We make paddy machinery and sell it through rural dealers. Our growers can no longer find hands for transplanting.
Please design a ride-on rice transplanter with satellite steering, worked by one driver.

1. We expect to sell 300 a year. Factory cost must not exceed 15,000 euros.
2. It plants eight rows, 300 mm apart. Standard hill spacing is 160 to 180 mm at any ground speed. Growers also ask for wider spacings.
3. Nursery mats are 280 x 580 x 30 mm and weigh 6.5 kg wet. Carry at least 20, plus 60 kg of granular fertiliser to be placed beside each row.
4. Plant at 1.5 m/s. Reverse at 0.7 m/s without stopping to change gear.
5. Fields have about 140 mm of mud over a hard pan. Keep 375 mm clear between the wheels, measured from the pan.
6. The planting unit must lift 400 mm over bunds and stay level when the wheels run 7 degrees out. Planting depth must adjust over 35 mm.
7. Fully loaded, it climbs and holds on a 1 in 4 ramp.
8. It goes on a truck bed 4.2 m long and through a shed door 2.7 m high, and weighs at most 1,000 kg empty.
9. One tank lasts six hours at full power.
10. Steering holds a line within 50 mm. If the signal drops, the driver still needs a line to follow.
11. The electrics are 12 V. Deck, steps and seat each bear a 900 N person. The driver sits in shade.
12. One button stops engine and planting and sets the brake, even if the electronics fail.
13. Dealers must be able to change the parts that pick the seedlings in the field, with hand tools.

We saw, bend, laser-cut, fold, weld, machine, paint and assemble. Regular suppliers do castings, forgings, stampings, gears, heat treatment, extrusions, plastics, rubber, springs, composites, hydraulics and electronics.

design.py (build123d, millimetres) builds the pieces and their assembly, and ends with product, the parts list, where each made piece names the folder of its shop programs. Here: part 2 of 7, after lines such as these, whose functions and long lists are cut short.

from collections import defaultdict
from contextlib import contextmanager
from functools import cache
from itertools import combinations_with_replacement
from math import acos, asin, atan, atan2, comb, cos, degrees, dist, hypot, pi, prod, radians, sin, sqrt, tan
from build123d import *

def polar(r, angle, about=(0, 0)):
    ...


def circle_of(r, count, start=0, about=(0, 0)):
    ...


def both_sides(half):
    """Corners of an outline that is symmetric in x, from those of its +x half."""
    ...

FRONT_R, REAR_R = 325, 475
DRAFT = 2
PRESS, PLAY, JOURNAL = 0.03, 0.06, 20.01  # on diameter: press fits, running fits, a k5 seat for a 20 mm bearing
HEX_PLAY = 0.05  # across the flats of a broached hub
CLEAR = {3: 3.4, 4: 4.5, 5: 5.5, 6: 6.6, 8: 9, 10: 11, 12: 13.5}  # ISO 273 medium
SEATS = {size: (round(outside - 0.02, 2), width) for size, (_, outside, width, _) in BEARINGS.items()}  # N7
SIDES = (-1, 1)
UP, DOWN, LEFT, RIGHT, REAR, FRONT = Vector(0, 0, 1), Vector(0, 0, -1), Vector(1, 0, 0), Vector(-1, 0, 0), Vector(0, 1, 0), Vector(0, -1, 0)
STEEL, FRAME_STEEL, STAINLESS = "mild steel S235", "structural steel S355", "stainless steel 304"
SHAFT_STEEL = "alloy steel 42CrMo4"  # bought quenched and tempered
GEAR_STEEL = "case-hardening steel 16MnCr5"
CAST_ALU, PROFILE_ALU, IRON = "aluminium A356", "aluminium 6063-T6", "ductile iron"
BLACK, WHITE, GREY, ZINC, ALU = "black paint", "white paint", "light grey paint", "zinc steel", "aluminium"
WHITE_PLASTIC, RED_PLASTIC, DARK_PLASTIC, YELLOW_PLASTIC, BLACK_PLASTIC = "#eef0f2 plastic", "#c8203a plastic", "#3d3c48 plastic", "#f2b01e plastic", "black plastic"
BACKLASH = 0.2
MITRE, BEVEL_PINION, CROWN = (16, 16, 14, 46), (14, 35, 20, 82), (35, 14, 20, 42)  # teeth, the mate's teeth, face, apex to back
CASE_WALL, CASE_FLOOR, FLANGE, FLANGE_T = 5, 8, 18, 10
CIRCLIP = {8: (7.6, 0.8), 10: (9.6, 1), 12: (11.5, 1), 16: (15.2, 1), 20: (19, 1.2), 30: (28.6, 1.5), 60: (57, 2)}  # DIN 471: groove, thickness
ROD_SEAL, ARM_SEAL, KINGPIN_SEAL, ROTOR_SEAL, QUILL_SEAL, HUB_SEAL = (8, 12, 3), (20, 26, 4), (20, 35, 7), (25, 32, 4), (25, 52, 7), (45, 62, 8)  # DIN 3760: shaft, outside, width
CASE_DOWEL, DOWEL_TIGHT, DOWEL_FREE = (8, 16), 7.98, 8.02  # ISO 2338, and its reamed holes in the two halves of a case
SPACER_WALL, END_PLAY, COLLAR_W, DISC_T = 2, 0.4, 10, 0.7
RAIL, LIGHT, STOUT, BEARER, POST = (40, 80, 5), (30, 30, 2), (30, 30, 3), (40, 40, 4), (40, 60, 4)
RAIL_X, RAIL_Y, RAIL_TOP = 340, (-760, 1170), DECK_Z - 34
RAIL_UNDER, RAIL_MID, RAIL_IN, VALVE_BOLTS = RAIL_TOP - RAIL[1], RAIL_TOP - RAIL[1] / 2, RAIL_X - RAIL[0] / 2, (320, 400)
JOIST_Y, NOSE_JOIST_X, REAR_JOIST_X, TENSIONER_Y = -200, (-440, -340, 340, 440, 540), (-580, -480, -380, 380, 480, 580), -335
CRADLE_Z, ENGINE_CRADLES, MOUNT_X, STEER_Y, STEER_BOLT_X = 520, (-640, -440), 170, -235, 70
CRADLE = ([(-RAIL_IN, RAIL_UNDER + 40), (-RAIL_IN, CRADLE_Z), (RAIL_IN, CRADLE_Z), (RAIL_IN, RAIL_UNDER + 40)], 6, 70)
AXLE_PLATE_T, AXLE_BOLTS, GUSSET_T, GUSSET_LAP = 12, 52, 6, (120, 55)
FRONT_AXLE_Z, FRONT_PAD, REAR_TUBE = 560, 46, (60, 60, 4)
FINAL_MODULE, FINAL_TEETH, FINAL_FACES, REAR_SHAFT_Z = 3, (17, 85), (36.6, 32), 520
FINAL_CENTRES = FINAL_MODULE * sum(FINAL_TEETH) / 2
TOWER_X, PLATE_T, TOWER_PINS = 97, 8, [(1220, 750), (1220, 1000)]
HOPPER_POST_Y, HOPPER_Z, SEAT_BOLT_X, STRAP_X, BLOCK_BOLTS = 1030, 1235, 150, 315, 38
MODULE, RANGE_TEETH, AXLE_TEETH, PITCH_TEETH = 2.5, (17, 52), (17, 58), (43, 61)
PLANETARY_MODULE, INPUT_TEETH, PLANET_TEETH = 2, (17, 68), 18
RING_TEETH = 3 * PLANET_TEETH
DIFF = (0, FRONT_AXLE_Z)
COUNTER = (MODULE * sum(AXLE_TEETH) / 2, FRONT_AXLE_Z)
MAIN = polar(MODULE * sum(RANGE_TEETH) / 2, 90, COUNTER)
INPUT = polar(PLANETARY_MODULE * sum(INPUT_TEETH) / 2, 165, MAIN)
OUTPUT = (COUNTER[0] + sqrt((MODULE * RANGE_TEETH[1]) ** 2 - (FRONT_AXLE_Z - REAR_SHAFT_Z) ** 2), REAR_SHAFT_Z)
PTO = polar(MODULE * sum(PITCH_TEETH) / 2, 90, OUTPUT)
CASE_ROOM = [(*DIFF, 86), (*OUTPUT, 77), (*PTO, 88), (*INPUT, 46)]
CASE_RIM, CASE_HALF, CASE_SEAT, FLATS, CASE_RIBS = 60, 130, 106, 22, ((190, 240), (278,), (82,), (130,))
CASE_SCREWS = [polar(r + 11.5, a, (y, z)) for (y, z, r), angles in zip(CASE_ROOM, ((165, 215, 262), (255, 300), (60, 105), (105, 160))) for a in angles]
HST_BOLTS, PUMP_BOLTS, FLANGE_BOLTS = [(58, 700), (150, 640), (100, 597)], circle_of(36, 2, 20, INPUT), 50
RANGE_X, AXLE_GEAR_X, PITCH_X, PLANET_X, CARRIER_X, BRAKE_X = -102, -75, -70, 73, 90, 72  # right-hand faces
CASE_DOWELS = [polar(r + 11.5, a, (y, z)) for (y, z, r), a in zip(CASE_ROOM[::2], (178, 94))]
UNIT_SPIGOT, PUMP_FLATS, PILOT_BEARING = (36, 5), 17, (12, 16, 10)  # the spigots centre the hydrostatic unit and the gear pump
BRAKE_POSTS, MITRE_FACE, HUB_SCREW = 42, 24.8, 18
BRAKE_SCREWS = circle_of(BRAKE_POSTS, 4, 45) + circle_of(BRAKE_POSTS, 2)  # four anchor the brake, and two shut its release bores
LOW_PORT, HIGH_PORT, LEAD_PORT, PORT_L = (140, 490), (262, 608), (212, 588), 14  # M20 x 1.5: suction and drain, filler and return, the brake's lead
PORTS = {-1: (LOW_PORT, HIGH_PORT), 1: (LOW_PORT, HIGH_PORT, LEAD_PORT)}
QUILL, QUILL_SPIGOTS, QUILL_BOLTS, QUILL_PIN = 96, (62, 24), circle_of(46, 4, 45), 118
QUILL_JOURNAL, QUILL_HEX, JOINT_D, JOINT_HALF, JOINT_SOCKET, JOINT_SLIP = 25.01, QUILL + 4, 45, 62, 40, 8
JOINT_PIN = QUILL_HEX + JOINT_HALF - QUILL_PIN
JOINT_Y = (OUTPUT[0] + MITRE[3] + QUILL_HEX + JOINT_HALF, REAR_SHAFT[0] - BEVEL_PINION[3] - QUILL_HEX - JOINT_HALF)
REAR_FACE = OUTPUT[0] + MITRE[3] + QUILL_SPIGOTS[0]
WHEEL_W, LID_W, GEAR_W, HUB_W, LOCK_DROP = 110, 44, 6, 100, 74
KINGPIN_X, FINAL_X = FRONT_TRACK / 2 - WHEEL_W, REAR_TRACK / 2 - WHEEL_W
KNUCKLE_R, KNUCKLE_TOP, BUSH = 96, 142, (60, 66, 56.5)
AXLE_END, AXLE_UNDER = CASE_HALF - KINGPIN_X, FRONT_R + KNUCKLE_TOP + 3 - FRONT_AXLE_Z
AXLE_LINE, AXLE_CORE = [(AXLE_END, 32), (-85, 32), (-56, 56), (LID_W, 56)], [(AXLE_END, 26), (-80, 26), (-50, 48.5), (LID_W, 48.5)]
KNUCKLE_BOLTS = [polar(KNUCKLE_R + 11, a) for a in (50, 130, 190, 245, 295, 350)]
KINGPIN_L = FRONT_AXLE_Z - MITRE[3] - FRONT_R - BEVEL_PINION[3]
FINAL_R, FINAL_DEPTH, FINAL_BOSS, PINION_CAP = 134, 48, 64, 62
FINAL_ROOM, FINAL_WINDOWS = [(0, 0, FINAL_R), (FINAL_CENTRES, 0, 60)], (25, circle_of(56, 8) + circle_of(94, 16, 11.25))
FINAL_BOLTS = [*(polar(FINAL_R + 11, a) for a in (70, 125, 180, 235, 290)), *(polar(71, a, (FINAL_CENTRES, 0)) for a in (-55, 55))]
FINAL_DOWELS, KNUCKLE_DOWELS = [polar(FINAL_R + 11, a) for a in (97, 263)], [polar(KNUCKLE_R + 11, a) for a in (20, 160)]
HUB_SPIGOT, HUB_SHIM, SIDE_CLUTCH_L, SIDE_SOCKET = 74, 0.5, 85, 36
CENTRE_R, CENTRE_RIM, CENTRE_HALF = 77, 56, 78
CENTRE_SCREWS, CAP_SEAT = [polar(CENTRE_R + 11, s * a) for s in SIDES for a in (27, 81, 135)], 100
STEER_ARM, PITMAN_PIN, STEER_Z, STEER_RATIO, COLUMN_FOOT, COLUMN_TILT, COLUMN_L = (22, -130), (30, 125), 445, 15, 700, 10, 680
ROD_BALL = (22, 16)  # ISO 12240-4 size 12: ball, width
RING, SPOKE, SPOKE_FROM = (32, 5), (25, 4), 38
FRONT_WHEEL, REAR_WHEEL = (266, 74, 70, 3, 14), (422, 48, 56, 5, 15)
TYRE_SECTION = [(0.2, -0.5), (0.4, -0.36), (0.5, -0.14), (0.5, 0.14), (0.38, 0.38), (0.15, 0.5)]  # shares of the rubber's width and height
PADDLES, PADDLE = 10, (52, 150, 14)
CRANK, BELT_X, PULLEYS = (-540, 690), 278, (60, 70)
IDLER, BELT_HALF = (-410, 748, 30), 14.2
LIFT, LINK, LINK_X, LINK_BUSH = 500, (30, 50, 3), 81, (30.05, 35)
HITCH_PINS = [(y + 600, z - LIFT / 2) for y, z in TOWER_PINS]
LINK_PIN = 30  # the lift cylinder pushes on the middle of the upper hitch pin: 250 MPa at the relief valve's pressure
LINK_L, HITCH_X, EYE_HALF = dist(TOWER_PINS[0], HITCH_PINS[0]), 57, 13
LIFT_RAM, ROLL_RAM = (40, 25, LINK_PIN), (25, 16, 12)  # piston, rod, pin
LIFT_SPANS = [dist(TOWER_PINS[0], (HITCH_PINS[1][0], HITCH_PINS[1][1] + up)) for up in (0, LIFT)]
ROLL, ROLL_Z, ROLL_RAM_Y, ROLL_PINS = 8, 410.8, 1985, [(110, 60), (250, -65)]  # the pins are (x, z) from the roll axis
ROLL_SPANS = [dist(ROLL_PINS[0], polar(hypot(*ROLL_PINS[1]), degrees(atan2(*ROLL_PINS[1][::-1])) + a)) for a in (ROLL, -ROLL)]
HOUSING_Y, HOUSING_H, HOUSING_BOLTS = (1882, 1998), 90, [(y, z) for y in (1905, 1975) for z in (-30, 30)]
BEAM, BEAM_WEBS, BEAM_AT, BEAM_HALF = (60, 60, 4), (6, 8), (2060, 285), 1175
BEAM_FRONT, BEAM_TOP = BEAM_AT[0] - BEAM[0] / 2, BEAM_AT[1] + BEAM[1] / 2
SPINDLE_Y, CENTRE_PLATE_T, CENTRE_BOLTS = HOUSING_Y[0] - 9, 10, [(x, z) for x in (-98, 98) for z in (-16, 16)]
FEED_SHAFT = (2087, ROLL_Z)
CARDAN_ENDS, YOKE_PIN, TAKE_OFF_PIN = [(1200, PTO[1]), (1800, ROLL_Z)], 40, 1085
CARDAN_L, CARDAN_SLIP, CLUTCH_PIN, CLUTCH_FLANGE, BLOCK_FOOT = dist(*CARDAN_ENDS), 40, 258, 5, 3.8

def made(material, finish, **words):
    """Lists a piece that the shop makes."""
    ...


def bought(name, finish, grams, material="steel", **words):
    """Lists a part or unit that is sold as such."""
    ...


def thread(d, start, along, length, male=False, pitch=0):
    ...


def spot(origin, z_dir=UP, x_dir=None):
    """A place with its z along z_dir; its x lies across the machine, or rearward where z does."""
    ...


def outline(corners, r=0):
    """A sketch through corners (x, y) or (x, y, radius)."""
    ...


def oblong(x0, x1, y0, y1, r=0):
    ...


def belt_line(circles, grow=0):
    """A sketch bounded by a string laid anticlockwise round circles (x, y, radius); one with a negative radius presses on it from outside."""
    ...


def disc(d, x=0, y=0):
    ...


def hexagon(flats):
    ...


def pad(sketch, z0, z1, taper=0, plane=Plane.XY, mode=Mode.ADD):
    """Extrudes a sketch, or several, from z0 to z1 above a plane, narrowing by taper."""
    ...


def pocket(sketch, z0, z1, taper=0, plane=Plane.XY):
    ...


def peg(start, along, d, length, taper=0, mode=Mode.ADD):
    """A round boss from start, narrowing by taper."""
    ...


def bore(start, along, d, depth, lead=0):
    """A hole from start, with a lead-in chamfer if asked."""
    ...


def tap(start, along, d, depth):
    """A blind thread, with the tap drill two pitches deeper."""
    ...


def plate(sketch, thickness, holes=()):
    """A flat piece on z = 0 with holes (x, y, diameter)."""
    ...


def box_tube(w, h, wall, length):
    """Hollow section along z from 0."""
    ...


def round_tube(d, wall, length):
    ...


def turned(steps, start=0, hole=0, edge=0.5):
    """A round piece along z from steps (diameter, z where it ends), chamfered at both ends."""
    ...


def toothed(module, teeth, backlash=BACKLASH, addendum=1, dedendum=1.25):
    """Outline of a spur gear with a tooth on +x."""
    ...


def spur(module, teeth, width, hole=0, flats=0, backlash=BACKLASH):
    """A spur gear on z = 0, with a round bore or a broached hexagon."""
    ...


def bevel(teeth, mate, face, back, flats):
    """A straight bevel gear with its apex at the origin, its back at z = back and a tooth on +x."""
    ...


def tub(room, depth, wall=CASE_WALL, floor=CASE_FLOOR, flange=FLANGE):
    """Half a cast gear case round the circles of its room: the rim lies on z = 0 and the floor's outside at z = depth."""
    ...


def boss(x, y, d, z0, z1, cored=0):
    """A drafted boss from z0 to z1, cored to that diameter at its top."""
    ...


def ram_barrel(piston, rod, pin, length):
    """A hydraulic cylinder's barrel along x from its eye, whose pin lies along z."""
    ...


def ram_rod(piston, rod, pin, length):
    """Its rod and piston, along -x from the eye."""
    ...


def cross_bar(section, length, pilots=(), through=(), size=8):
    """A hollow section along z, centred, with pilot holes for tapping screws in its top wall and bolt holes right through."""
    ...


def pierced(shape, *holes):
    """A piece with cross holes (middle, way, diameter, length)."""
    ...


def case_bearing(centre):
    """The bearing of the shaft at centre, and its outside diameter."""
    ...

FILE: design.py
@cache
def case_casting(s):
    """The half on side s, with its rim on z = 0."""
    floor, seat = s * CASE_HALF - CASE_RIM, s * CASE_SEAT - CASE_RIM
    with BuildPart() as case:
        add(tub(CASE_ROOM, floor + 2 * s, floor=CASE_FLOOR + 2))
        pad([belt_line([(*polar(r + k, a, (y, z)), 7.5) for k in (-6, 8)]) for (y, z, r), angles in zip(CASE_ROOM, CASE_RIBS) for a in angles], s * 5, 0.8 * floor, DRAFT)
        if s < 0:
            pad(oblong(OUTPUT[0] + 50, REAR_FACE + 5, OUTPUT[1] - 54, PTO[1] + 58, 6), 0, -116, DRAFT)
        pocket(belt_line(CASE_ROOM), 0, floor - s * CASE_FLOOR, DRAFT)
        boss(*DIFF, 120, floor - s * 6, seat, 52)
        for centre in (COUNTER, OUTPUT, PTO, *([MAIN, INPUT] if s < 0 else [])):
            boss(*centre, case_bearing(centre)[1] + 14, floor - s * 6, seat, 34)
        for centre in HST_BOLTS if s > 0 else PUMP_BOLTS:
            boss(*centre, 22, floor - s * 6, seat + 2 * s)
        for centre in PORTS[s]:
            boss(*centre, 32, floor - s * 6, floor - s * PORT_L, 17)
    return case.part


def case_half(s):
    floor, seat, out = s * CASE_HALF - CASE_RIM, s * CASE_SEAT - CASE_RIM, UP * s
    with BuildPart() as case:
        add(case_casting(s))
        split(bisect_by=Plane(spot((0, 0, floor), -out)))
        for centre in (DIFF, COUNTER, OUTPUT, PTO, *([MAIN, INPUT] if s < 0 else [])):
            bore((*centre, seat), out, *SEATS[case_bearing(centre)[0]], 0.5)
        for centre, d, depth in ((DIFF, 54, 30), (INPUT, UNIT_SPIGOT[0], 30), (MAIN, UNIT_SPIGOT[0], 30) if s > 0 else (MAIN, 44, 16.5)):
            bore((*centre, seat), out, d, depth)
        with Locations(CASE_DOWELS):
            bore((0, 0, 0), out, DOWEL_FREE if s > 0 else DOWEL_TIGHT, FLANGE_T)
        with Locations(circle_of(FLANGE_BOLTS, 4, 45, DIFF)):
            tap((0, 0, floor), -out, 10, 17.6)
        with Locations(HST_BOLTS if s > 0 else PUMP_BOLTS):
            tap((0, 0, floor), -out, 8, 15)
        with Locations(*PORTS[s]):
            bore((0, 0, floor), -out, 20, PORT_L)
        with Locations(CASE_SCREWS):
            bore((0, 0, 0), out, CLEAR[6] if s > 0 else 6, FLANGE_T)
        for y, z in BRAKE_SCREWS if s > 0 else ():
            bore((OUTPUT[0] + y, OUTPUT[1] + z, floor), -out, CLEAR[8], CASE_FLOOR)
        for _, z in (OUTPUT, PTO) if s < 0 else ():
            bore((REAR_FACE, z, -CASE_RIM), RIGHT, 72, QUILL_SPIGOTS[0], 0.5)
            with Locations([(0, a, b) for a, b in QUILL_BOLTS]):
                tap((REAR_FACE, z, -CASE_RIM), RIGHT, 8, 17)
        split(bisect_by=Plane.YZ.offset(REAR_FACE), keep=Keep.BOTTOM)
    return case.part


@made(CAST_ALU, ALU)
def make_transmission_case():
    return case_half(-1)


@made(CAST_ALU, ALU)
def make_transmission_cover():
    return case_half(1)


def hex_shaft(flats, steps, start):
    """Hexagon bar with turned journals; a step without a diameter keeps the flats."""
    with BuildPart() as shaft:
        add(turned([(d or 2 * flats, z) for d, z in steps], start))
        pad(hexagon(flats), start, steps[-1][1], mode=Mode.INTERSECT)
    return shaft.part


def with_flats(blank, flats, *ends):
    """A turned shaft with hexagons milled on it between pairs of heights."""
    with BuildPart() as shaft:
        add(blank)
        for z0, z1 in ends:
            pocket(disc(2 * flats) - hexagon(flats), z0, z1)
    return shaft.part


@made(SHAFT_STEEL, "steel")
def make_gear_shaft():
    return hex_shaft(FLATS, [(JOURNAL, -CASE_SEAT), (0, CASE_SEAT), (JOURNAL, CASE_SEAT + 12)], -CASE_SEAT - 12)


@made(SHAFT_STEEL, "steel")
def make_main_shaft():
    """One end runs in the case, the other on the motor shaft's pilot."""
    with BuildPart() as shaft:
        add(hex_shaft(FLATS, [(JOURNAL, -CASE_SEAT), (0, PLANET_X - 4)], -CASE_SEAT - SEATS[6304][1]))
        bore((0, 0, PLANET_X - 4), DOWN, PILOT_BEARING[1], PILOT_BEARING[2] + 2)
    return shaft.part


@bought("drawn-cup needle pilot bearing 12 x 16 x 10", "steel", 5)
def make_pilot_bearing():
    d, outside, width = PILOT_BEARING
    return round_tube(outside + PRESS, (outside - d) / 2, width)


@made(SHAFT_STEEL, "steel")
def make_pinion():
    return spur(MODULE, RANGE_TEETH[0], 22, flats=FLATS)


@made(SHAFT_STEEL, "steel")
def make_range_gear():
    return spur(MODULE, RANGE_TEETH[1], 20, flats=FLATS)


@made(SHAFT_STEEL, "steel")
def make_pitch_pinion():
    return spur(MODULE, PITCH_TEETH[0], 12, flats=FLATS)


@made(SHAFT_STEEL, "steel")
def make_pitch_gear():
    return spur(MODULE, PITCH_TEETH[1], 12, flats=FLATS)


@made(SHAFT_STEEL, "steel")
def make_axle_gear():
    return pierced(spur(MODULE, AXLE_TEETH[1], 20, 60 + PLAY), *(((x, y, 10), UP, CLEAR[8], 20) for x, y in circle_of(42, 4, 45)))


@made(SHAFT_STEEL, "steel")
def make_input_pinion():
    return spur(PLANETARY_MODULE, INPUT_TEETH[0], 14, flats=PUMP_FLATS)


def planet_carrier(stock=0):
    return pierced(spur(PLANETARY_MODULE, INPUT_TEETH[1], 14, 26 - stock), *(((x, y, 7), UP, 12 - stock, 14) for x, y in circle_of(PLANETARY_MODULE * PLANET_TEETH, 3)))


@made(SHAFT_STEEL, "steel")
def make_planet_carrier():
    return planet_carrier()


@bought("drawn cup needle bearing HK2012, 20 x 26 x 12", "steel", 14)
def make_needle_bearing():
    return round_tube(26 + PRESS, 3, 12)


@made(SHAFT_STEEL, "steel")
def make_sun_pinion():
    return spur(PLANETARY_MODULE, PLANET_TEETH, 16.6, flats=17)


@made(SHAFT_STEEL, "steel")
def make_planet_pinion():
    return spur(PLANETARY_MODULE, PLANET_TEETH, 16.6, 12 + PLAY)


def ring_teeth():
    return toothed(PLANETARY_MODULE, RING_TEETH, -1.5 * BACKLASH, 1.25, 0.65)


@made(SHAFT_STEEL, "steel")
def make_ring_gear():
    return plate(disc(138) - ring_teeth(), 16, [(x, y, 5) for x, y in circle_of(63, 4, 45)])


def ring_hub_blank(hole=0):
    with BuildPart() as hub:
        add(turned([(44, -10), (138, 0)], -26, hole))
        bore((0, 0, 0), DOWN, 112, 3)
    return hub.part


@made("steel C45", "steel")
def make_ring_hub():
    with BuildPart() as hub:
        add(pierced(ring_hub_blank(), *(((x, y, -5), UP, CLEAR[5], 10) for x, y in circle_of(63, 4, 45))))
        pocket(hexagon(FLATS + HEX_PLAY), -26, 0)
        bore((0, 0, -HUB_SCREW), REAR, 10, 23)
    return hub.part


@bought("lockable bevel differential, 35 mm journals, 22 mm hexagon outputs", "steel", 4200, threads=[thread(8, (x, y, AXLE_GEAR_X + 20), UP, 12) for x, y in circle_of(42, 4, 45)])
def make_differential():
    with BuildPart() as unit:
        add(turned([(35, -CASE_SEAT), (43, AXLE_GEAR_X), (60, AXLE_GEAR_X + 20), (104, 42), (43, CASE_SEAT), (35, CASE_SEAT + 14)], -CASE_SEAT - 14))
        for s in SIDES:
            pocket(hexagon(FLATS), s * 19, s * CASE_HALF)
        for x, y in circle_of(42, 4, 45):
            bore((x, y, AXLE_GEAR_X + 20), UP, 8, 14)
    return unit.part


PORT_THREAD = [thread(20, (0, 0, 0), DOWN, PORT_L, True)]


def port_fitting(neck, length, hole):
    with BuildPart() as fitting:
        add(turned([(20, 0), (neck, length)], -PORT_L))
        pad(hexagon(27), 0, 8)
        bore((0, 0, -PORT_L), UP, hole, PORT_L + length)
    return fitting.part


@bought("hose union M20 x 1.5 with captive sealing ring", ZINC, 60, threads=PORT_THREAD)
def make_hose_union():
    return port_fitting(17, 30, 13)


@bought("oil-tight brass gland M20 x 1.5, tightened on a 7 mm cable", "chrome", 47, "brass", threads=[thread(20, (0, 0, 0), DOWN, 7, True)])
def make_cable_gland():
    with BuildPart() as gland:
        add(turned([(20, 0), (22, 24)], -7, edge=1))
        pad(hexagon(24), 0, 5.8)
        pad(hexagon(24), 6.8, 15.4)
        bore((0, 0, -7), UP, 7.2, 31)
    return gland.part


@bought("magnetic screw plug M20 x 1.5 with captive sealing ring", ZINC, 42, threads=PORT_THREAD)
def make_drain_plug():
    with BuildPart() as plug:
        add(turned([(20, 0), (25, 4)], -PORT_L))
        pocket(hexagon(10), -3.5, 4)
    return plug.part


@bought("oil filler elbow M20 x 1.5 with breather cap", ZINC, 150, threads=PORT_THREAD)
def make_oil_filler():
    with BuildPart() as elbow:
        add(port_fitting(22, 22, 14))
        add(spot((0, 0, 25), REAR) * turned([(28, 40), (36, 54)], -14))
        bore((0, -9, 25), REAR, 22, 58)
        bore((0, 0, 0), UP, 14, 25)
    return elbow.part


BRAKE = "spring-applied wet multi-disc brake 250 N m, proportional 12 V 45 W release coil, two release bores, 22 mm hexagon hub"


@bought(BRAKE, "blackened steel", 1600, threads=[thread(8, (*p, CASE_HALF - CASE_FLOOR - BRAKE_X), DOWN, 18) for p in BRAKE_SCREWS])
def make_brake_housing():
    """For towing, long screws in the release bores draw the springs' plate off the discs."""
    height = CASE_HALF - CASE_FLOOR - BRAKE_X
    with BuildPart() as housing:
        add(turned([(104, 30)], hole=40.2))
        for centre in BRAKE_SCREWS:
            peg((*centre, 0), UP, 16, height)
            bore((*centre, height), DOWN, 8, 19)
    return housing.part


@bought(BRAKE, "steel", 200)
def make_brake_hub():
    return plate(disc(40) - hexagon(FLATS), 30)


HST = "hydrostatic variable-speed gearbox, reversible 28 cc pump and 16 cc motor, 12 V swash-plate servo with encoder, bypass valve open without current"


@bought(HST, "dark grey paint", 12000, "aluminium")
def make_hydrostatic_unit():
    with BuildPart() as unit:
        pad(belt_line([(*INPUT, 39), (*HST_BOLTS[2], 10), (*HST_BOLTS[1], 11), (*HST_BOLTS[0], 13)]), 0, 12)
        for centre in (INPUT, MAIN):
            peg((*centre, 12), UP, 76, 108, 3)
            for a in range(0, 180, 30):
                pad(belt_line([(*polar(37, a + k, centre), 2) for k in (0, 180)]), 45, 126)
        pad(oblong(30, 76, 640, 735, 6), 50, 105)
        with Locations(HST_BOLTS):
            bore((0, 0, 0), UP, CLEAR[8], 12)
            bore((0, 0, 12), UP, 16, 120)
        for centre, depth in ((INPUT, 135), (MAIN, 85)):
            add(Pos(*centre) * turned([(UNIT_SPIGOT[0] - PLAY, 1)], -UNIT_SPIGOT[1]))
            bore((*centre, -UNIT_SPIGOT[1]), UP, 20.1, depth)
    return unit.part


def pulley_seat(blank, flats, d):
    return pierced(with_flats(blank, flats, (BELT_X - 15, BELT_X + 15)), ((0, 0, BELT_X + 15), UP, d, 2 * (d + 14)))


@bought(HST, "steel", 930, threads=[thread(8, (0, 0, BELT_X + 15), DOWN, 22)])
def make_pump_shaft():
    """Its long hexagon drives the input pinion and, at its end, the gear pump."""
    end = -CASE_HALF - 20
    return pulley_seat(with_flats(turned([(20, BELT_X + 15)], end), PUMP_FLATS, (end, CASE_HALF - UNIT_SPIGOT[1] - END_PLAY)), 17, 8)


@bought(HST, "steel", 340)
def make_motor_shaft():
    return with_flats(turned([(PILOT_BEARING[0], PLANET_X), (20, CASE_HALF + 79)], PLANET_X - 5 - PILOT_BEARING[2]), 17, (PLANET_X, CARRIER_X - 0.4))


GEAR_PUMP = "gear pump 6 cc, 140 bar, with 17 mm hexagon drive socket and spin-on suction filter"


@bought(GEAR_PUMP, "dark grey paint", 2850, "aluminium")
def make_hydraulic_pump():
    with BuildPart() as pump:
        pad(belt_line([(*p, 14) for p in PUMP_BOLTS]), 0, -12)
        peg((*INPUT, 0), DOWN, 54, 90)
        peg((*INPUT, -55), (*polar(1, 150), 0), 40, 110)
        add(Pos(*INPUT) * turned([(UNIT_SPIGOT[0] - PLAY, UNIT_SPIGOT[1])], -1, 24))
        bore((*INPUT, 0), DOWN, 26.1, 46)
        with Locations(PUMP_BOLTS):
            bore((0, 0, 0), DOWN, CLEAR[8], 12)
    return pump.part


@bought(GEAR_PUMP, "steel", 150)
def make_pump_rotor():
    nose = CASE_HALF - CASE_SEAT - SEATS[204][1] - END_PLAY / 2
    with BuildPart() as rotor:
        add(turned([(26, -0.2), (23.8, nose)], -45.8))
        pocket(hexagon(PUMP_FLATS + HEX_PLAY), -20 - END_PLAY, nose)
    return rotor.part


@bought("mitre gear module 4, 16 teeth, hardened, 22 mm hexagon bore", "steel", 300)
def make_cross_mitre():
    return bevel(*MITRE, FLATS)


@bought("mitre gear module 4, 16 teeth, hardened, 17 mm hexagon bore", "steel", 320)
def make_end_mitre():
    return bevel(*MITRE, 17)


@bought("bevel pinion module 4, 14 teeth, hardened, 17 mm hexagon bore", "steel", 300)
def make_bevel_pinion():
    return bevel(*BEVEL_PINION, 17)


@bought("bevel pinion module 4, 14 teeth, hardened, 22 mm hexagon bore", "steel", 270)
def make_axle_pinion():
    return bevel(*BEVEL_PINION, FLATS)


@bought("bevel wheel module 4, 35 teeth, hardened, 30 mm hexagon bore", "steel", 1200)
def make_hub_crown():
    with BuildPart() as crown:
        add(bevel(*CROWN, 30))
        pad(disc(44) - hexagon(30), GEAR_W + 4, CROWN[3])
        pad(disc(72) - hexagon(30), CROWN[3] - 9, CROWN[3])
    return crown.part


@bought("bevel wheel module 4, 35 teeth, hardened, 22 mm hexagon bore", "steel", 1250)
def make_axle_crown():
    return bevel(*CROWN, FLATS)


def sleeve(steps, start, hole, size, deeper=0, higher=0):
    """A turned housing with a bearing seat in each end; either may lie further in."""
    outside, width = SEATS[size]
    with BuildPart() as housing:
        add(turned(steps, start, hole))
        bore((0, 0, start), UP, outside, width + higher, 0.5)
        bore((0, 0, steps[-1][1]), DOWN, outside, width + deeper, 0.5)
    return housing.part


@made("aluminium 6061-T6", ALU)
def make_quill():
    long = QUILL_SPIGOTS[0]
    return pierced(sleeve([(72 - PLAY, long), (108, long + 10), (72 - PLAY, QUILL - 0.5)], 0.5, QUILL_SEAL[1], 6305), *(((x, y, long + 5), UP, CLEAR[8], 10) for x, y in QUILL_BOLTS))


def stub_blank(pin_at):
    return turned([(JOURNAL, pin_at + 14)], -20)


def stub_shaft(pin_at):
    return pierced(with_flats(stub_blank(pin_at), 17 + PRESS, (-20, 0)), ((0, 0, pin_at), LEFT, 8, 20))


def quill_shaft_blank():
    return turned([(QUILL_JOURNAL, QUILL_PIN + 14)], -20)


@made(SHAFT_STEEL, "steel")
def make_quill_shaft():
    """Hexagons carry the torque at both ends; the cross pin only keeps the outer hub on."""
    geared = with_flats(quill_shaft_blank(), FLATS + PRESS, (-20, 0))
    return pierced(with_flats(geared, FLATS, (QUILL_HEX, QUILL_PIN + 14)), ((0, 0, QUILL_PIN), LEFT, 6, 26))


def pinned_tube(between):
    return pierced(Pos(0, 0, -18) * round_tube(30, 4.9, between + 36), *(((0, 0, z), LEFT, 8, 30) for z in (0, between)))


@made(SHAFT_STEEL, BLACK)
def make_propeller_shaft():
    """From the front joint's centre. It is pinned in that joint and slides in the rear one."""
    start = JOINT_HALF - JOINT_SOCKET + JOINT_SLIP
    return pierced(Pos(0, 0, start) * plate(hexagon(FLATS), JOINT_Y[1] - JOINT_Y[0] - 2 * start), ((0, 0, JOINT_PIN), REAR, 6, FLATS))


@bought("sealed needle-bearing universal joint 45 x 124, 400 N m, 22 mm hexagon bores", "blackened steel", 850)
def make_universal_joint():
    with BuildPart() as unit:
        add(turned([(JOINT_D, JOINT_HALF)], -JOINT_HALF, edge=1))
        pocket(disc(JOINT_D + 1), -16, 16)
        for s, turn, way in ((-1, 0, LEFT), (1, 90, REAR)):
            pad(Rot(0, 0, turn) * ((disc(JOINT_D) & oblong(-30, 30, -10, 10)) - oblong(-13, 13, -11, 11)), -10 * s, 16 * s)
            peg(way * -20, way, 14, 40)
            pocket(hexagon(FLATS + HEX_PLAY), s * (JOINT_HALF - JOINT_SOCKET), s * JOINT_HALF)
            bore(UP * s * JOINT_PIN - way * JOINT_D / 2, way, 6, JOINT_D)
    return unit.part


# ---------------------------------------------------------------- Axles, steering and wheels


def drafted_round(line, x0, x1, y0=-70):
    """A body round x through (x, radius), whose ends have draft both ways from the parting on z = 0."""
    with BuildPart() as body:
        revolve(outline([(x0 - 1, 0), (x0 - 1, line[0][1]), *line[1:-1], (x1 + 1, line[-1][1]), (x1 + 1, 0)]), Axis.X)
        if y0 < -70:
            peg((0, -20, 0), FRONT, 80, -y0)
        with BuildPart(mode=Mode.INTERSECT):
            for s in SIDES:
                pad(oblong(x0, x1, y0, 70), 0, 70 * s, 1.2)
    return body.part


def axle_pattern(core=False):
    """Outside or core of the front axle arm; x runs outboard from the kingpin."""
    if core:
        return drafted_round(AXLE_CORE, AXLE_END - 40, LID_W + 40)
    with BuildPart() as arm:
        add(drafted_round(AXLE_LINE, AXLE_END + 5, LID_W + 3, AXLE_UNDER - 2.5))
        add(drafted_round([(0, 62)], AXLE_END - 3, AXLE_END + 15.25))
        for s in SIDES:
            pad(Pos(RAIL_X - KINGPIN_X, 0) * oblong(-19, 19, 22, FRONT_PAD + 3, 4), 0, s * (AXLE_BOLTS + 15), 1.2)
    return arm.part


@made(IRON, BLACK)
def make_axle_arm():
    with BuildPart() as arm:
        add(axle_pattern())
        add(axle_pattern(core=True), mode=Mode.SUBTRACT)
        pad(oblong(AXLE_END, LID_W, AXLE_UNDER, 70), -70, 70, mode=Mode.INTERSECT)
        pocket(oblong(-250, -110, FRONT_PAD, 60), -70, 70)
        bore((0, AXLE_UNDER, 0), REAR, BUSH[0] - 0.1, 60, 0.5)
        bore((LID_W, 0, 0), RIGHT, CAP_SEAT, 7, 0.5)
        bore((0, -LOCK_DROP, 0), LEFT, 10, LID_W)
        for a, b in circle_of(FLANGE_BOLTS, 4, 45):
            bore((AXLE_END, a, b), LEFT, CLEAR[10], 16)
        for s in SIDES:
            bore((RAIL_X - KINGPIN_X, FRONT_PAD, s * AXLE_BOLTS), FRONT, 12, 25)
    return arm.part


@made("aluminium 6061-T6", BLACK)
def make_axle_cap():
    """Its rim is knurled."""
    with BuildPart() as cap:
        add(turned([(CAP_SEAT + 2 * PRESS, 7), (54, 16)]))
        bore((0, 0, 0), UP, *SEATS[6004], 0.5)
        bore((0, 0, 0), UP, 32, 12 + END_PLAY)
    return cap.part


@made(SHAFT_STEEL, "steel")
def make_axle_shaft():
    return hex_shaft(FLATS, [(0, KINGPIN_X + LID_W - 7), (JOURNAL, KINGPIN_X + LID_W + 5)], 19 + END_PLAY)


def kingpin_blank():
    d = BUSH[0] - PLAY
    return sleeve([(d, 1.2), (CIRCLIP[60][0], 3.3), (d, KINGPIN_L - 0.5)], -4, KINGPIN_SEAL[1], 6004, higher=4.5)


@made(SHAFT_STEEL, "steel")
def make_kingpin():
    """A set screw in the axle arm enters the hole in its side."""
    return pierced(kingpin_blank(), ((BUSH[0] / 2, 0, KINGPIN_L + MITRE[3] - LOCK_DROP), LEFT, 10.5, BUSH[0] / 2))


def kingpin_shaft_blank():
    return turned([(JOURNAL, KINGPIN_L + 20)], -20)


@made(SHAFT_STEEL, "steel")
def make_kingpin_shaft():
    return with_flats(kingpin_shaft_blank(), 17 + PRESS, (-20, 0), (KINGPIN_L, KINGPIN_L + 20))


@bought("flanged bronze bush 60 x 66 x 60", "bronze", 330, "bronze")
def make_pivot_bush():
    return turned([(BUSH[1] + 2 * PRESS, 0), (78, 2.9)], -BUSH[2], BUSH[0])


@cache
def knuckle_casting():
    with BuildPart() as case:
        add(tub([(0, 0, KNUCKLE_R)], -88, floor=6))
        pad(oblong(-43, 43, 70, KNUCKLE_TOP + 4, 8), 0, -86, DRAFT)
        pocket(disc(2 * KNUCKLE_R), 0, -82, DRAFT)
    return case.part


@made(IRON, BLACK)
def make_knuckle():
    with BuildPart() as case:
        add(knuckle_casting())
        split(bisect_by=Plane.XZ.offset(-KNUCKLE_TOP))
        bore((0, KNUCKLE_TOP, -LID_W), FRONT, BUSH[1], 62, 0.5)
        for x, y in KNUCKLE_BOLTS:
            bore((x, y, 0), DOWN, 8, FLANGE_T)
        for x, y in KNUCKLE_DOWELS:
            bore((x, y, 0), DOWN, DOWEL_TIGHT, FLANGE_T)
    return case.part


def hub_lid(shape, bolts, dowels, seats=((0, HUB_SPIGOT),)):
    """seats: the place along x and the spigot of each bearing housing that is bolted to it."""
    housings = [hole for along, d in seats for hole in ((along, 0, d + PLAY), *((along + x, y, 8) for x, y in QUILL_BOLTS))]
    return plate(shape, PLATE_T, [*housings, *((x, y, CLEAR[8]) for x, y in bolts), *((x, y, DOWEL_FREE) for x, y in dowels)])


@made(STEEL, BLACK)
def make_knuckle_lid():
    return hub_lid(belt_line([(0, 0, KNUCKLE_R + FLANGE), (STEER_ARM[1], STEER_Z + 4 - FRONT_R, 26)]), KNUCKLE_BOLTS, KNUCKLE_DOWELS)


@made(FRAME_STEEL, BLACK)
def make_steering_arm():
    return plate(outline([(LID_W - STEER_ARM[0], -20), (LID_W - STEER_ARM[0], 20), (-18, 20, 15), (-18, -20, 15)]), PLATE_T, [(0, 0, 12.3)])


@made("steel C45", BLACK)
def make_hub_carrier():
    lid = LID_W + PLATE_T
    return pierced(sleeve([(HUB_SPIGOT, lid), (110, lid + 8), (HUB_SPIGOT, HUB_W - 2)], CROWN[3] + HUB_SHIM, 52, 32007, 8), *(((x, y, lid + 4), UP, CLEAR[8], 8) for x, y in QUILL_BOLTS))


@made(STAINLESS, "stainless steel")
def make_wear_sleeve():
    """Spaces the wheel from its outer bearing, and bears the seal's lips."""
    return turned([(45, 10)], hole=35 + PLAY)


@made(STEEL, ZINC)
def make_wheel_washer():
    return plate(disc(56), 6, [(0, 0, CLEAR[12])])


@bought("shim washer DIN 988 35 x 45, chosen to set the tapered rollers' end play", "steel", 2.5)
def make_hub_shim():
    return plate(disc(45), HUB_SHIM, [(0, 0, 35.1)])


def wheel_shaft_blank():
    with BuildPart() as shaft:
        add(hex_shaft(36, [(29.9, GEAR_W + 2.4), (CIRCLIP[30][0], GEAR_W + 4), (35.01, HUB_W), (0, HUB_W + 40)], GEAR_W))
        tap((0, 0, HUB_W + 40), DOWN, 12, 24)
    return shaft.part


@made(SHAFT_STEEL, "steel")
def make_wheel_shaft():
    return with_flats(wheel_shaft_blank(), 30, (GEAR_W, CROWN[3]))


@cache
def centre_casting():
    depth, face = -CENTRE_HALF - CENTRE_RIM, BEVEL_PINION[3] + QUILL_SPIGOTS[1]
    with BuildPart() as case:
        add(tub([(0, 0, CENTRE_R)], depth - 2, floor=26))
        pad(oblong(-face - 5, -50, -54, 54, 6), 0, -112, DRAFT)
        pocket(disc(2 * CENTRE_R), 0, depth + 24, DRAFT)
    return case.part


def axle_seat(centre, seat, outer):
    """Bearing seat, shaft hole and the threads for an axle tube's flange, in a floor between two heights."""
    bore((*centre, seat), DOWN, *SEATS[205], 0.5)
    bore((*centre, seat), DOWN, 40, seat - outer)
    for x, y in circle_of(FLANGE_BOLTS, 4, 0, centre):
        tap((x, y, outer), UP, 10, 17.6)


@made(IRON, BLACK)
def make_centre_case():
    depth, face = -CENTRE_HALF - CENTRE_RIM, BEVEL_PINION[3] + QUILL_SPIGOTS[1]
    with BuildPart() as case:
        add(centre_casting())
        pad(oblong(-face, 120, -120, 120), depth, 0, mode=Mode.INTERSECT)
        axle_seat((0, 0), depth + 24, depth)
        bore((-face, 0, -CENTRE_RIM), LEFT, 72, 45, 0.5)
        for a, b in QUILL_BOLTS:
            tap((-face, a, b - CENTRE_RIM), LEFT, 8, 17)
        for x, y in CENTRE_SCREWS:
            bore((x, y, 0), DOWN, 8, FLANGE_T)
    return case.part


def centre_lid_blank():
    with BuildPart() as lid:
        add(turned([(126, -10), (2 * (CENTRE_R + FLANGE), 0)], CENTRE_RIM - CENTRE_HALF, 40))
        bore((0, 0, 0), DOWN, *SEATS[205], 0.5)
    return lid.part


@made("aluminium 6061-T6", BLACK)
def make_centre_lid():
    with BuildPart() as lid:
        add(pierced(centre_lid_blank(), *(((x, y, -5), UP, CLEAR[8], 10) for x, y in CENTRE_SCREWS)))
        for x, y in circle_of(FLANGE_BOLTS, 4):
            bore((x, y, 0), DOWN, 10, 30)
    return lid.part


@cache
def final_casting():
    with BuildPart() as case:
        add(tub(FINAL_ROOM, -FINAL_DEPTH))
        boss(FINAL_CENTRES, 0, 122, 2 - FINAL_DEPTH, -FINAL_BOSS - 2)
    return case.part


@made(IRON, BLACK)
def make_final_case():
    with BuildPart() as case:
        add(final_casting())
        split(bisect_by=Plane.XY.offset(-FINAL_BOSS))
        axle_seat((FINAL_CENTRES, 0), CASE_FLOOR - FINAL_DEPTH, -FINAL_BOSS)
        for x, y in FINAL_DOWELS:
            bore((x, y, 0), DOWN, DOWEL_TIGHT, FLANGE_T)
        for x, y in FINAL_BOLTS:
            bore((x, y, 0), DOWN, 8, FLANGE_T)
    return case.part


@made(GEAR_STEEL, "steel")
def make_final_pinion():
    return spur(FINAL_MODULE, FINAL_TEETH[0], FINAL_FACES[0], flats=FLATS)


@made(GEAR_STEEL, "steel")
def make_final_gear():
    """Case-hardened. At 1250 N m, where the wheel slips, the pair bears 340 MPa at the roots and 1270 on the flanks."""
    face, (d, windows) = FINAL_FACES[1], FINAL_WINDOWS
    return pierced(spur(FINAL_MODULE, FINAL_TEETH[1], face, flats=30), *(((x, y, face / 2), UP, d, face) for x, y in windows))


@made(STEEL, BLACK)
def make_final_lid():
    return hub_lid(belt_line(FINAL_ROOM, FLANGE), FINAL_BOLTS, FINAL_DOWELS, ((0, HUB_SPIGOT), (FINAL_CENTRES, PINION_CAP)))


def pinion_cap_blank():
    with BuildPart() as cap:
        add(turned([(PINION_CAP, PLATE_T), (110, PLATE_T + 8), (PINION_CAP + 8, PLATE_T + 13)]))
        bore((0, 0, 0), UP, *SEATS[205], 0.5)
        bore((0, 0, 0), UP, 40, SEATS[205][1] + 1)
    return cap.part


@made("aluminium 6061-T6", BLACK)
def make_pinion_cap():
    """Holds the bearing outboard of the final pinion."""
    return pierced(pinion_cap_blank(), *(((x, y, PLATE_T + 4), UP, CLEAR[8], 8) for x, y in QUILL_BOLTS))


@made(FRAME_STEEL, BLACK)
def make_axle_tube():
    return box_tube(*REAR_TUBE, FINAL_X + LID_W - FINAL_BOSS - CENTRE_HALF - SIDE_CLUTCH_L - 20)


@made(STEEL, BLACK)
def make_axle_flange():
    return plate(disc(128), 10, [(0, 0, 40), *((x, y, CLEAR[10]) for x, y in circle_of(FLANGE_BOLTS, 4))])


@made(SHAFT_STEEL, "steel")
def make_cross_shaft():
    """Carries the crown wheel, between the two side clutches."""
    return plate(hexagon(FLATS), 2 * (CENTRE_HALF + SIDE_SOCKET) - END_PLAY)

@made(SHAFT_STEEL, "steel")
def make_half_shaft():
    """From a side clutch to its final pinion."""
    return plate(hexagon(FLATS), FINAL_X + LID_W + SEATS[205][1] + 1 - (CENTRE_HALF + SIDE_CLUTCH_L - SIDE_SOCKET) - END_PLAY)


SIDE_CLUTCH = "enclosed spring-engaged tooth clutch 400 N m, released by 12 V 40 W, through-bolted steel housing, 22 mm hexagon hubs"


@bought(SIDE_CLUTCH, BLACK, 3800)
def make_side_clutch():
    """Beyond 25 degrees of steering the controller releases the inner one, and that rear wheel rolls free."""
    with BuildPart() as housing:
        add(turned([(128, SIDE_CLUTCH_L)], hole=42, edge=1))
        bore((0, 0, 3), UP, 84, SIDE_CLUTCH_L - 6)
        with Locations(circle_of(FLANGE_BOLTS, 4)):
            bore((0, 0, 0), UP, CLEAR[10], SIDE_CLUTCH_L)
    return housing.part


@bought(SIDE_CLUTCH, "steel", 1100)
def make_side_clutch_hub():
    face = SIDE_CLUTCH_L / 2 - 2.5
    with BuildPart() as hub:
        add(turned([(41.8, 3.2), (83.8, face)], 0.5))
        pad([outline([polar(r, a + turn) for r, a in ((26, 0.8), (40, 0.8), (40, 29.2), (26, 29.2))]) for turn in range(0, 360, 60)], face, face + 4.2)
        pocket(hexagon(FLATS + HEX_PLAY), 0, SIDE_SOCKET)
    return hub.part


STEERING = "power steering servo motor 12 V 360 W with column and gearbox 15 to 1, 18 N m assist, torque and angle sensors, CAN"


@bought(STEERING, BLACK, 11000, "aluminium", threads=[thread(8, (s * STEER_BOLT_X, 0, CRADLE_Z + CRADLE[1]), UP, 16) for s in SIDES])
def make_steering_unit():
    foot, lean = CRADLE_Z + CRADLE[1], (0, *polar(1, 90 - COLUMN_TILT))
    with BuildPart() as unit:
        add(Pos(0, 0, foot) * plate(oblong(-84, 84, -30, 30, 14), 16, [(s * STEER_BOLT_X, 0, 8) for s in SIDES]))
        add(turned([(104, COLUMN_FOOT + 12)], foot, edge=4))
        peg((0, 0, COLUMN_FOOT - 50), RIGHT, 84, 210)
        peg((0, 0, COLUMN_FOOT), lean, 42, COLUMN_L - 32)
        bore((0, 0, COLUMN_FOOT), lean, 20.1, COLUMN_L)
        bore((0, 0, foot), UP, 28.1, COLUMN_FOOT - foot + 3)
    return unit.part


@bought(STEERING, "steel", 1500, threads=[thread(8, (0, 0, COLUMN_L), DOWN, 20)])
def make_steering_shaft():
    return pierced(with_flats(turned([(20, COLUMN_L)]), 17, (COLUMN_L - 28, COLUMN_L)), ((0, 0, COLUMN_L), UP, 8, 40))


@bought(STEERING, "steel", 1500, threads=[thread(12, (0, 0, STEER_Z), UP, 26)])
def make_pitman_shaft():
    return pierced(with_flats(turned([(28, COLUMN_FOOT - 2.2)], STEER_Z), 24, (STEER_Z, STEER_Z + PLATE_T)), ((0, 0, STEER_Z), UP, 12, 52))


@made("wear steel 450 HB", BLACK)
def make_pitman_arm():
    x, y = PITMAN_PIN
    return plate(belt_line([(0, 0, 30), (x, y, 18), (-x, y, 18)]) - hexagon(24.1), PLATE_T, [(s * x, y, 12.3) for s in SIDES])


def tie_rod_ends(s):
    return Vector(s * PITMAN_PIN[0], STEER_Y + PITMAN_PIN[1], STEER_Z + PLATE_T + ROD_BALL[1] / 2), Vector(s * (KINGPIN_X + STEER_ARM[0]), STEER_ARM[1], STEER_Z + PLATE_T + ROD_BALL[1] / 2)


TIE_ROD = "adjustable tie rod with sealed 12 mm ball rod ends"


@bought(TIE_ROD, ZINC, 650)
def make_tie_rod():
    length = dist(*map(tuple, tie_rod_ends(1)))
    with BuildPart() as rod:
        peg((14, 0, 0), LEFT, 13, length - 28)
        with Locations((0, 0), (length, 0)):
            add(turned([(32, 7)], -7))
            Sphere(ROD_BALL[0] / 2 + 0.05, mode=Mode.SUBTRACT)
    return rod.part


@bought(TIE_ROD, "steel", 25)
def make_rod_end_ball():
    """A bolt and lock nut clamp it to its arm."""
    with BuildPart() as ball:
        Sphere(ROD_BALL[0] / 2)
        pad(disc(ROD_BALL[0] + 2) - disc(12.05), -ROD_BALL[1] / 2, ROD_BALL[1] / 2, mode=Mode.INTERSECT)
    return ball.part


@bought("three-spoke steering wheel 380, 17 mm hexagon hub", BLACK_PLASTIC, 1400, "PP")
def make_steering_wheel():
    with BuildPart() as wheel:
        add(turned([(84, 28)], edge=6))
        revolve(Plane.XZ * oblong(164, 192, 44, 74, 13), Axis.Z)
        for a in (15, 90, 165):
            peg((*polar(24, a), 13), (*polar(152, a), 45), 19, 158)
        pocket(hexagon(17.05), 0, 28)
    return wheel.part


@made(FRAME_STEEL, BLACK)
def make_wheel_hub():
    with BuildPart() as hub:
        add(turned([(60, 40)]))
        pocket(hexagon(36 + HEX_PLAY), 0, 40)
    return hub.part


@made(STEEL, BLACK)
def make_wheel_disc():
    return plate(disc(210), 8, [(0, 0, 60.3), *((x, y, 16) for x, y in circle_of(68, 6, 30))])


@made(FRAME_STEEL, BLACK)
def make_front_spoke():
    return round_tube(*SPOKE, FRONT_WHEEL[0] - RING[0] / 2 - 0.35 - SPOKE_FROM)


@made(FRAME_STEEL, BLACK)
def make_rear_spoke():
    return round_tube(*SPOKE, REAR_WHEEL[0] - RING[0] / 2 - 0.2 - SPOKE_FROM)


def wheel_ring(r):
    with BuildPart() as ring:
        revolve(Plane.XZ * (disc(RING[0], r) - disc(RING[0] - 2 * RING[1], r)), Axis.Z, 359.9)
    return ring.part


@made(STEEL, BLACK)
def make_front_ring():
    return wheel_ring(FRONT_WHEEL[0])


@made(STEEL, BLACK)
def make_rear_ring():
    return wheel_ring(REAR_WHEEL[0])


def tyre_insert(r, spokes):
    with BuildPart() as steel:
        revolve(Plane.XZ * Pos(r, 0) * Rot(0, 0, 180) * disc(RING[0]), Axis.Z)
        for k in range(spokes):
            a = 360 * (k + 0.5) / spokes
            peg((*polar(r - 60, a), 0), (*polar(1, a), 0), SPOKE[0], 58)
    return steel.part


@cache
def tyre_body(outside, r, width, height, lugs, paddles=0):
    lug = plate(outline([(r + 18, -15), (outside - 0.1, -7), (outside - 0.1, 7), (r + 18, 15)]), width / 2 + 12)
    paddle = Pos(r - 20, 0, -PADDLE[1] / 2) * plate(oblong(0, PADDLE[0], -PADDLE[2] / 2, PADDLE[2] / 2), PADDLE[1])
    with BuildPart() as tyre:
        revolve(Plane.XZ * outline([(r + height * up, width * across) for across, up in both_sides(TYRE_SECTION)]), Axis.Z)
        add([Rot(0, 0, 180 * k / lugs) * Pos(0, 0, -width / 2 - 4 if k % 2 else -8) * lug for k in range(2 * lugs)]
            + [Rot(0, 0, 360 * k / paddles + 6) * paddle for k in range(paddles)])
    return tyre.part


def tyre(outside, r, width, height, spokes, lugs, paddles=0):
    with BuildPart() as rubber:
        add(tyre_body(outside, r, width, height, lugs, paddles))
        add(tyre_insert(r, spokes), mode=Mode.SUBTRACT)
    return rubber.part


@made("rubber NR", "black rubber")
def make_front_tyre():
    return tyre(FRONT_R, *FRONT_WHEEL)


@made("rubber NR", "black rubber")
def make_rear_tyre():
    return tyre(REAR_R, *REAR_WHEEL, PADDLES)


# ---------------------------------------------------------------- Engine

ENGINE = "three-cylinder diesel engine 903 cc, 15.4 kW at 3200 rpm, with radiator, air cleaner, silencer, starter, stop solenoid and 12 V 55 A alternator"


@bought(ENGINE, "dark grey paint", 104000, "cast iron")
def make_engine():
    y, z = CRANK
    foot = CRADLE_Z + CRADLE[1] + 30
    with BuildPart() as engine:
        pad(oblong(-125, 135, y - 85, y + 85, 20), foot - 18, z - 70)  # sump
        pad(oblong(-140, 160, y - 105, y + 105, 25), z - 70, z + 190)  # block
        pad(oblong(-135, 150, y - 75, y + 75, 15), z + 190, z + 270)  # head
        pad(oblong(-125, 140, y - 55, y + 55, 25), z + 270, z + 325, 10)  # rocker cover
        peg((160, y, z), LEFT, 220, 70)  # flywheel housing
        peg((-140, y + 30, z + 200), RIGHT, 240, 35)  # fan shroud
        pad(oblong(-215, -175, y - 110, y + 190, 8), z + 20, z + 365)  # radiator
        peg((-130, y + 145, z + 150), LEFT, 110, 140)  # alternator
        peg((20, y + 135, z + 30), LEFT, 80, 150)  # starter
        peg((-100, y + 120, z + 310), LEFT, 130, 230)  # air cleaner
        peg((-120, y - 100, z + 215), LEFT, 110, 250)  # silencer
        peg((-90, y - 122, z + 215), DOWN, 30, 330)  # tail pipe
        for x in (-65, 10, 85):
            peg((x, y - 64, z + 270), UP, 16, 35)  # injectors
        for cradle in ENGINE_CRADLES:
            add(Pos(0, cradle, foot) * plate(oblong(-195, 195, -25, 25, 10), 8, [(s * MOUNT_X, 0, CLEAR[8]) for s in SIDES]))
        bore((230, y, z), RIGHT, 30.1, 300)
    return engine.part


@bought(ENGINE, "steel", 2000, threads=[thread(12, (0, 0, BELT_X + 15), DOWN, 26)])
def make_crankshaft():
    return pulley_seat(turned([(30, BELT_X + 15)], -69), FLATS, 12)


@bought("rubber mount 50 x 30, M8 female both ends", "black rubber", 110, "rubber NR", threads=[thread(8, (0, 0, 0), UP, 13), thread(8, (0, 0, 30), DOWN, 13)])
def make_engine_mount():
    return pierced(turned([(50, 30)]), ((0, 0, 0), UP, 8, 26), ((0, 0, 30), UP, 8, 26))


def pulley(r, hole):
    with BuildPart() as wheel:
        revolve(Plane.XZ * outline([(x, z) for z, x in both_sides([(15, 0), (15, 22), (4, 26), (4, r - 12), (17, r - 9), (17, r + 2), (15, r + 2), (BELT_HALF + 0.2, r - 2)])]), Axis.Z)
        pocket(hole, -15, 15)
    return wheel.part


@bought("ribbed belt pulley 8PK 120, 22 mm hexagon bore", "blackened steel", 1200, "cast iron")
def make_engine_pulley():
    return pulley(PULLEYS[0], hexagon(FLATS))


@bought("ribbed belt pulley 8PK 140, 17 mm hexagon bore", "blackened steel", 1700, "cast iron")
def make_input_pulley():
    return pulley(PULLEYS[1], hexagon(17))


@bought("ribbed belt 8PK 1510", "black rubber", 240, "rubber EPDM")
def make_engine_belt():
    wheels = [(*CRANK, PULLEYS[0]), (*INPUT, PULLEYS[1]), (*IDLER[:2], -IDLER[2] - 2)]
    with BuildPart() as belt:
        pad(belt_line(wheels, 2) - belt_line(wheels, -2), -BELT_HALF, BELT_HALF)
    return belt.part


TENSIONER = "belt tensioner with spiral spring, 8 N m, and 60 mm roller"


@bought(TENSIONER, ALU, 450, "aluminium", threads=[thread(8, (TENSIONER_Y, RAIL_MID, RAIL_IN), DOWN, 18)])
def make_tensioner_arm():
    with BuildPart() as arm:
        peg((TENSIONER_Y, RAIL_MID, RAIL_IN), DOWN, 64, 21)
        pad(belt_line([(TENSIONER_Y, RAIL_MID, 24), (*IDLER[:2], 14)]), BELT_X + 17.2, BELT_X + 28)
        peg((*IDLER[:2], BELT_X - 16), UP, 17, 36)
        peg((*IDLER[:2], BELT_X - 15.2), DOWN, 26, 3)
        bore((TENSIONER_Y, RAIL_MID, RAIL_IN), DOWN, 8, 18)
    return arm.part


@bought(TENSIONER, BLACK_PLASTIC, 180, "PA6")
def make_tensioner_roller():
    return turned([(2 * IDLER[2], 17)], -15, 17.1)


# ---------------------------------------------------------------- Lift, roll pivot and power take-off


@made(STEEL, BLACK)
def make_lift_link():
    return pierced(Pos(0, 0, -38) * box_tube(*LINK, LINK_L + 76), *(((0, 0, z), LEFT, LINK_BUSH[1], LINK[0]) for z in (0, LINK_L)))


@made(STEEL, BLACK)
def make_link_tie():
    return cross_bar(LIGHT, 2 * LINK_X - LINK[0])


@bought("sintered bronze bush 30 x 35 x 30", "bronze", 55, "bronze")
def make_link_bush():
    return turned([(LINK_BUSH[1] + PRESS, 15)], -15, LINK_BUSH[0])


@made(STEEL, ZINC)
def make_hitch_spacer():
    return round_tube(LINK_PIN + 5, 2, HITCH_X - EYE_HALF - 0.5)


def barrel_for(ram, spans):
    return ram_barrel(*ram, 1.4 * ram[2] + 68 + spans[1] - spans[0])


def rod_for(ram, spans):
    return ram_rod(*ram, spans[0] - 1.4 * ram[2] - 18)


LIFT_CYLINDER, ROLL_CYLINDER = "hydraulic cylinder 40/25 x 181, 160 bar", "hydraulic cylinder 25/16 x 33, 160 bar"


@bought(LIFT_CYLINDER, BLACK, 2300)
def make_lift_barrel():
    return barrel_for(LIFT_RAM, LIFT_SPANS)


@bought(LIFT_CYLINDER, "chrome", 2400)
def make_lift_rod():
    return rod_for(LIFT_RAM, LIFT_SPANS)


@bought(ROLL_CYLINDER, BLACK, 600)
def make_roll_barrel():
    return barrel_for(ROLL_RAM, ROLL_SPANS)


@bought(ROLL_CYLINDER, "chrome", 300)
def make_roll_rod():
    return rod_for(ROLL_RAM, ROLL_SPANS)


@made(STEEL, BLACK)
def make_hitch_plate():
    (y, low), (_, high) = HITCH_PINS
    back, under = HOUSING_Y[1] + 4, ROLL_Z - HOUSING_H / 2
    shape = outline([(y - 30, high + 30), (y - 30, low - 20), (HOUSING_Y[0], under), (back, under, 8), (back, low + 10), (y + 28, high + 30)], 24)
    return plate(shape - outline([(y + 25, low + 15), (back - 55, low + 15), (y + 25, high - 50)], 12), PLATE_T, [*((*p, LINK_PIN + 0.3) for p in HITCH_PINS), *((a, ROLL_Z + b, CLEAR[10]) for a, b in HOUSING_BOLTS)])


@made(STEEL, BLACK)
def make_ram_lug():
    root = HITCH_X + PLATE_T - ROLL_PINS[0][0]
    return plate(belt_line([(0, 0, 14), (root, 8, 24)]) & oblong(root, 20, -40, 40), PLATE_T, [(0, 0, 12.3)])


@made("aluminium 6061-T6", ALU)
def make_roll_housing():
    front, back = HOUSING_Y
    with BuildPart() as housing:
        pad(oblong(-HITCH_X, HITCH_X, -HOUSING_H / 2, HOUSING_H / 2), 0, back - front)
        bore((0, 0, 0), UP, BUSH[1] - 3, back - front)
        for z, along in ((0, UP), (back - front, DOWN)):
            bore((0, 0, z), along, BUSH[1], BUSH[2] + 0.5, 0.5)
        for s in SIDES:
            with Locations([(s * HITCH_X, z, y - front) for y, z in HOUSING_BOLTS]):
                tap((0, 0, 0), RIGHT * s, 10, 20)
    return housing.part


@made("steel C45", "steel")
def make_roll_spindle():
    d, face = BUSH[0] - PLAY, BEAM_FRONT - CENTRE_PLATE_T - SPINDLE_Y
    steps = [(d, 3.9), (CIRCLIP[60][0], 6), (d, HOUSING_Y[1] + 3 - SPINDLE_Y), (74, face - 12), (110, face), (72 - PLAY, FEED_SHAFT[0] - MITRE[3] - 0.5 - SPINDLE_Y)]
    return pierced(sleeve(steps, 0, 34, 6004), *(((x, y, face - 6), UP, CLEAR[8], 12) for x, y in QUILL_BOLTS))


@made(STEEL, BLACK)
def make_centre_plate():
    (x, z), level = ROLL_PINS[1], BEAM_AT[1] - ROLL_Z
    shape = outline([(-118, level - 30), (118, level - 30), (118, level + 34), (x + 20, level + 34), (x + 20, z + 18), (50, 60), (-50, 60), (-118, level + 34)], 12)
    return plate(shape, CENTRE_PLATE_T, [(0, 0, 72.4), (x, z, 12.3), *((a, b, CLEAR[8]) for a, b in QUILL_BOLTS), *((a, level + b, CLEAR[10]) for a, b in CENTRE_BOLTS)])


@made(STEEL, BLACK)
def make_ram_boss():
    return round_tube(22, 4.9, BEAM_FRONT - CENTRE_PLATE_T - ROLL_RAM_Y - 8.2)


def input_pin():
    return FEED_SHAFT[0] - MITRE[3] - CARDAN_ENDS[1][0] - YOKE_PIN


@made(SHAFT_STEEL, "steel")
def make_input_shaft():
    return stub_shaft(input_pin())


@made(FRAME_STEEL, BLACK)
def make_take_off_tube():
    return pinned_tube(TAKE_OFF_PIN - OUTPUT[0] - MITRE[3] - CLUTCH_PIN)


@made("steel C45", "steel")
def make_take_off_stub():
    between = CARDAN_ENDS[0][0] - YOKE_PIN - TAKE_OFF_PIN
    return pierced(turned([(20, between + 14)], -14), *(((0, 0, z), LEFT, 8, 20) for z in (0, between)))


CLUTCH = "sealed single-position tooth clutch 12 V 28 W with torque limiter 100 N m, flange mounted"


@bought(CLUTCH, "blackened steel", 1200)
def make_clutch_coil():
    face = QUILL_SPIGOTS[0] + 10
    with BuildPart() as coil:
        add(Pos(0, 0, face) * plate(disc(108), CLUTCH_FLANGE, [(0, 0, 72.1), *((x, y, CLEAR[8]) for x, y in QUILL_BOLTS)]))
        pad([oblong(-12, 12, s * 37, s * 43) for s in SIDES], face, 170)
        pad(disc(82) - disc(34.2), 150, 185.5)
    return coil.part


@bought(CLUTCH, "steel", 2100)
def make_clutch_rotor():
    with BuildPart() as rotor:
        add(turned([(34, 186), (82, CLUTCH_PIN - 22), (20, CLUTCH_PIN + 14)], QUILL_HEX))
        pocket(hexagon(FLATS + HEX_PLAY), QUILL_HEX, QUILL_PIN + 15)
    return pierced(rotor.part, ((0, 0, QUILL_PIN), LEFT, 6, 34), ((0, 0, CLUTCH_PIN), LEFT, 8, 30))


PILLOW_BLOCK = "pressed-steel pillow block ball bearing SBPP204, on a 0.6 shim"


@bought(PILLOW_BLOCK, ZINC, 160)
def make_pillow_block():
    height = RAIL_UNDER - PTO[1]
    with BuildPart() as housing:
        pad([disc(50), oblong(-49, 49, height - BLOCK_FOOT, height), oblong(-22, 22, 0, height)], -14, 14)
        bore((0, 0, -14), UP, 28.2, 28)
        for s in SIDES:
            bore((s * BLOCK_BOLTS, height, 0), FRONT, CLEAR[8], 12)
    return housing.part


@bought(PILLOW_BLOCK, "steel", 75)
def make_pillow_ring():
    return turned([(28, 16)], -16, 20)


CARDAN = "telescopic cardan shaft 650, 120 N m, 20 mm cross-drilled hubs"


def yoke(shank, length):
    """A fork round the origin, its pins along x and its shank along z."""
    with BuildPart() as fork:
        pad(outline([(-12, -12, 11.9), (12, -12, 11.9), (12, 32), (-12, 32)]), -25, 25, plane=Plane.YZ)
        pocket(oblong(-17, 17, -13, 13), -13, 24)
        pad(shank, 25, length)
        bore((-25, 0, 0), LEFT, 10.1, 50)
    return fork.part


@bought(CARDAN, BLACK, 200)
def make_cardan_yoke():
    return pierced(yoke(disc(30), 53), ((0, 0, YOKE_PIN), UP, 20.05, 40), ((0, 0, YOKE_PIN), LEFT, 8, 30))


@bought(CARDAN, "steel", 90)
def make_cardan_cross():
    with BuildPart() as cross:
        Box(19, 19, 16)
        for way in (LEFT, REAR):
            add(spot((0, 0, 0), way) * turned([(10, -16.9), (14, 16.9), (10, 25)], -25))
    return cross.part


@bought(CARDAN, BLACK, 1000)
def make_cardan_tube():
    with BuildPart() as tube:
        add(yoke(disc(26), 420))
        pocket(hexagon(17.1), CARDAN_L - 350 - CARDAN_SLIP, 420)
    return tube.part


@bought(CARDAN, "steel", 750)
def make_cardan_bar():
    return yoke(hexagon(17), 350)


@bought("hydraulic valve block: two 12 V 1 A proportional sections, 140 bar relief and lowering lock", "dark grey paint", 3200, "aluminium",
        threads=[thread(8, (y - VALVE_BOLTS[0], 0, 0), UP, 16) for y in VALVE_BOLTS])
def make_valve_block():
    with BuildPart() as block:
        pad(oblong(-20, 100, -35, 35, 3), 0, 70)
        with Locations([(y - VALVE_BOLTS[0], 0) for y in VALVE_BOLTS]):
            peg((0, 0, 70), UP, 38, 65)
            bore((0, 0, 0), UP, 8, 18)
    return block.part
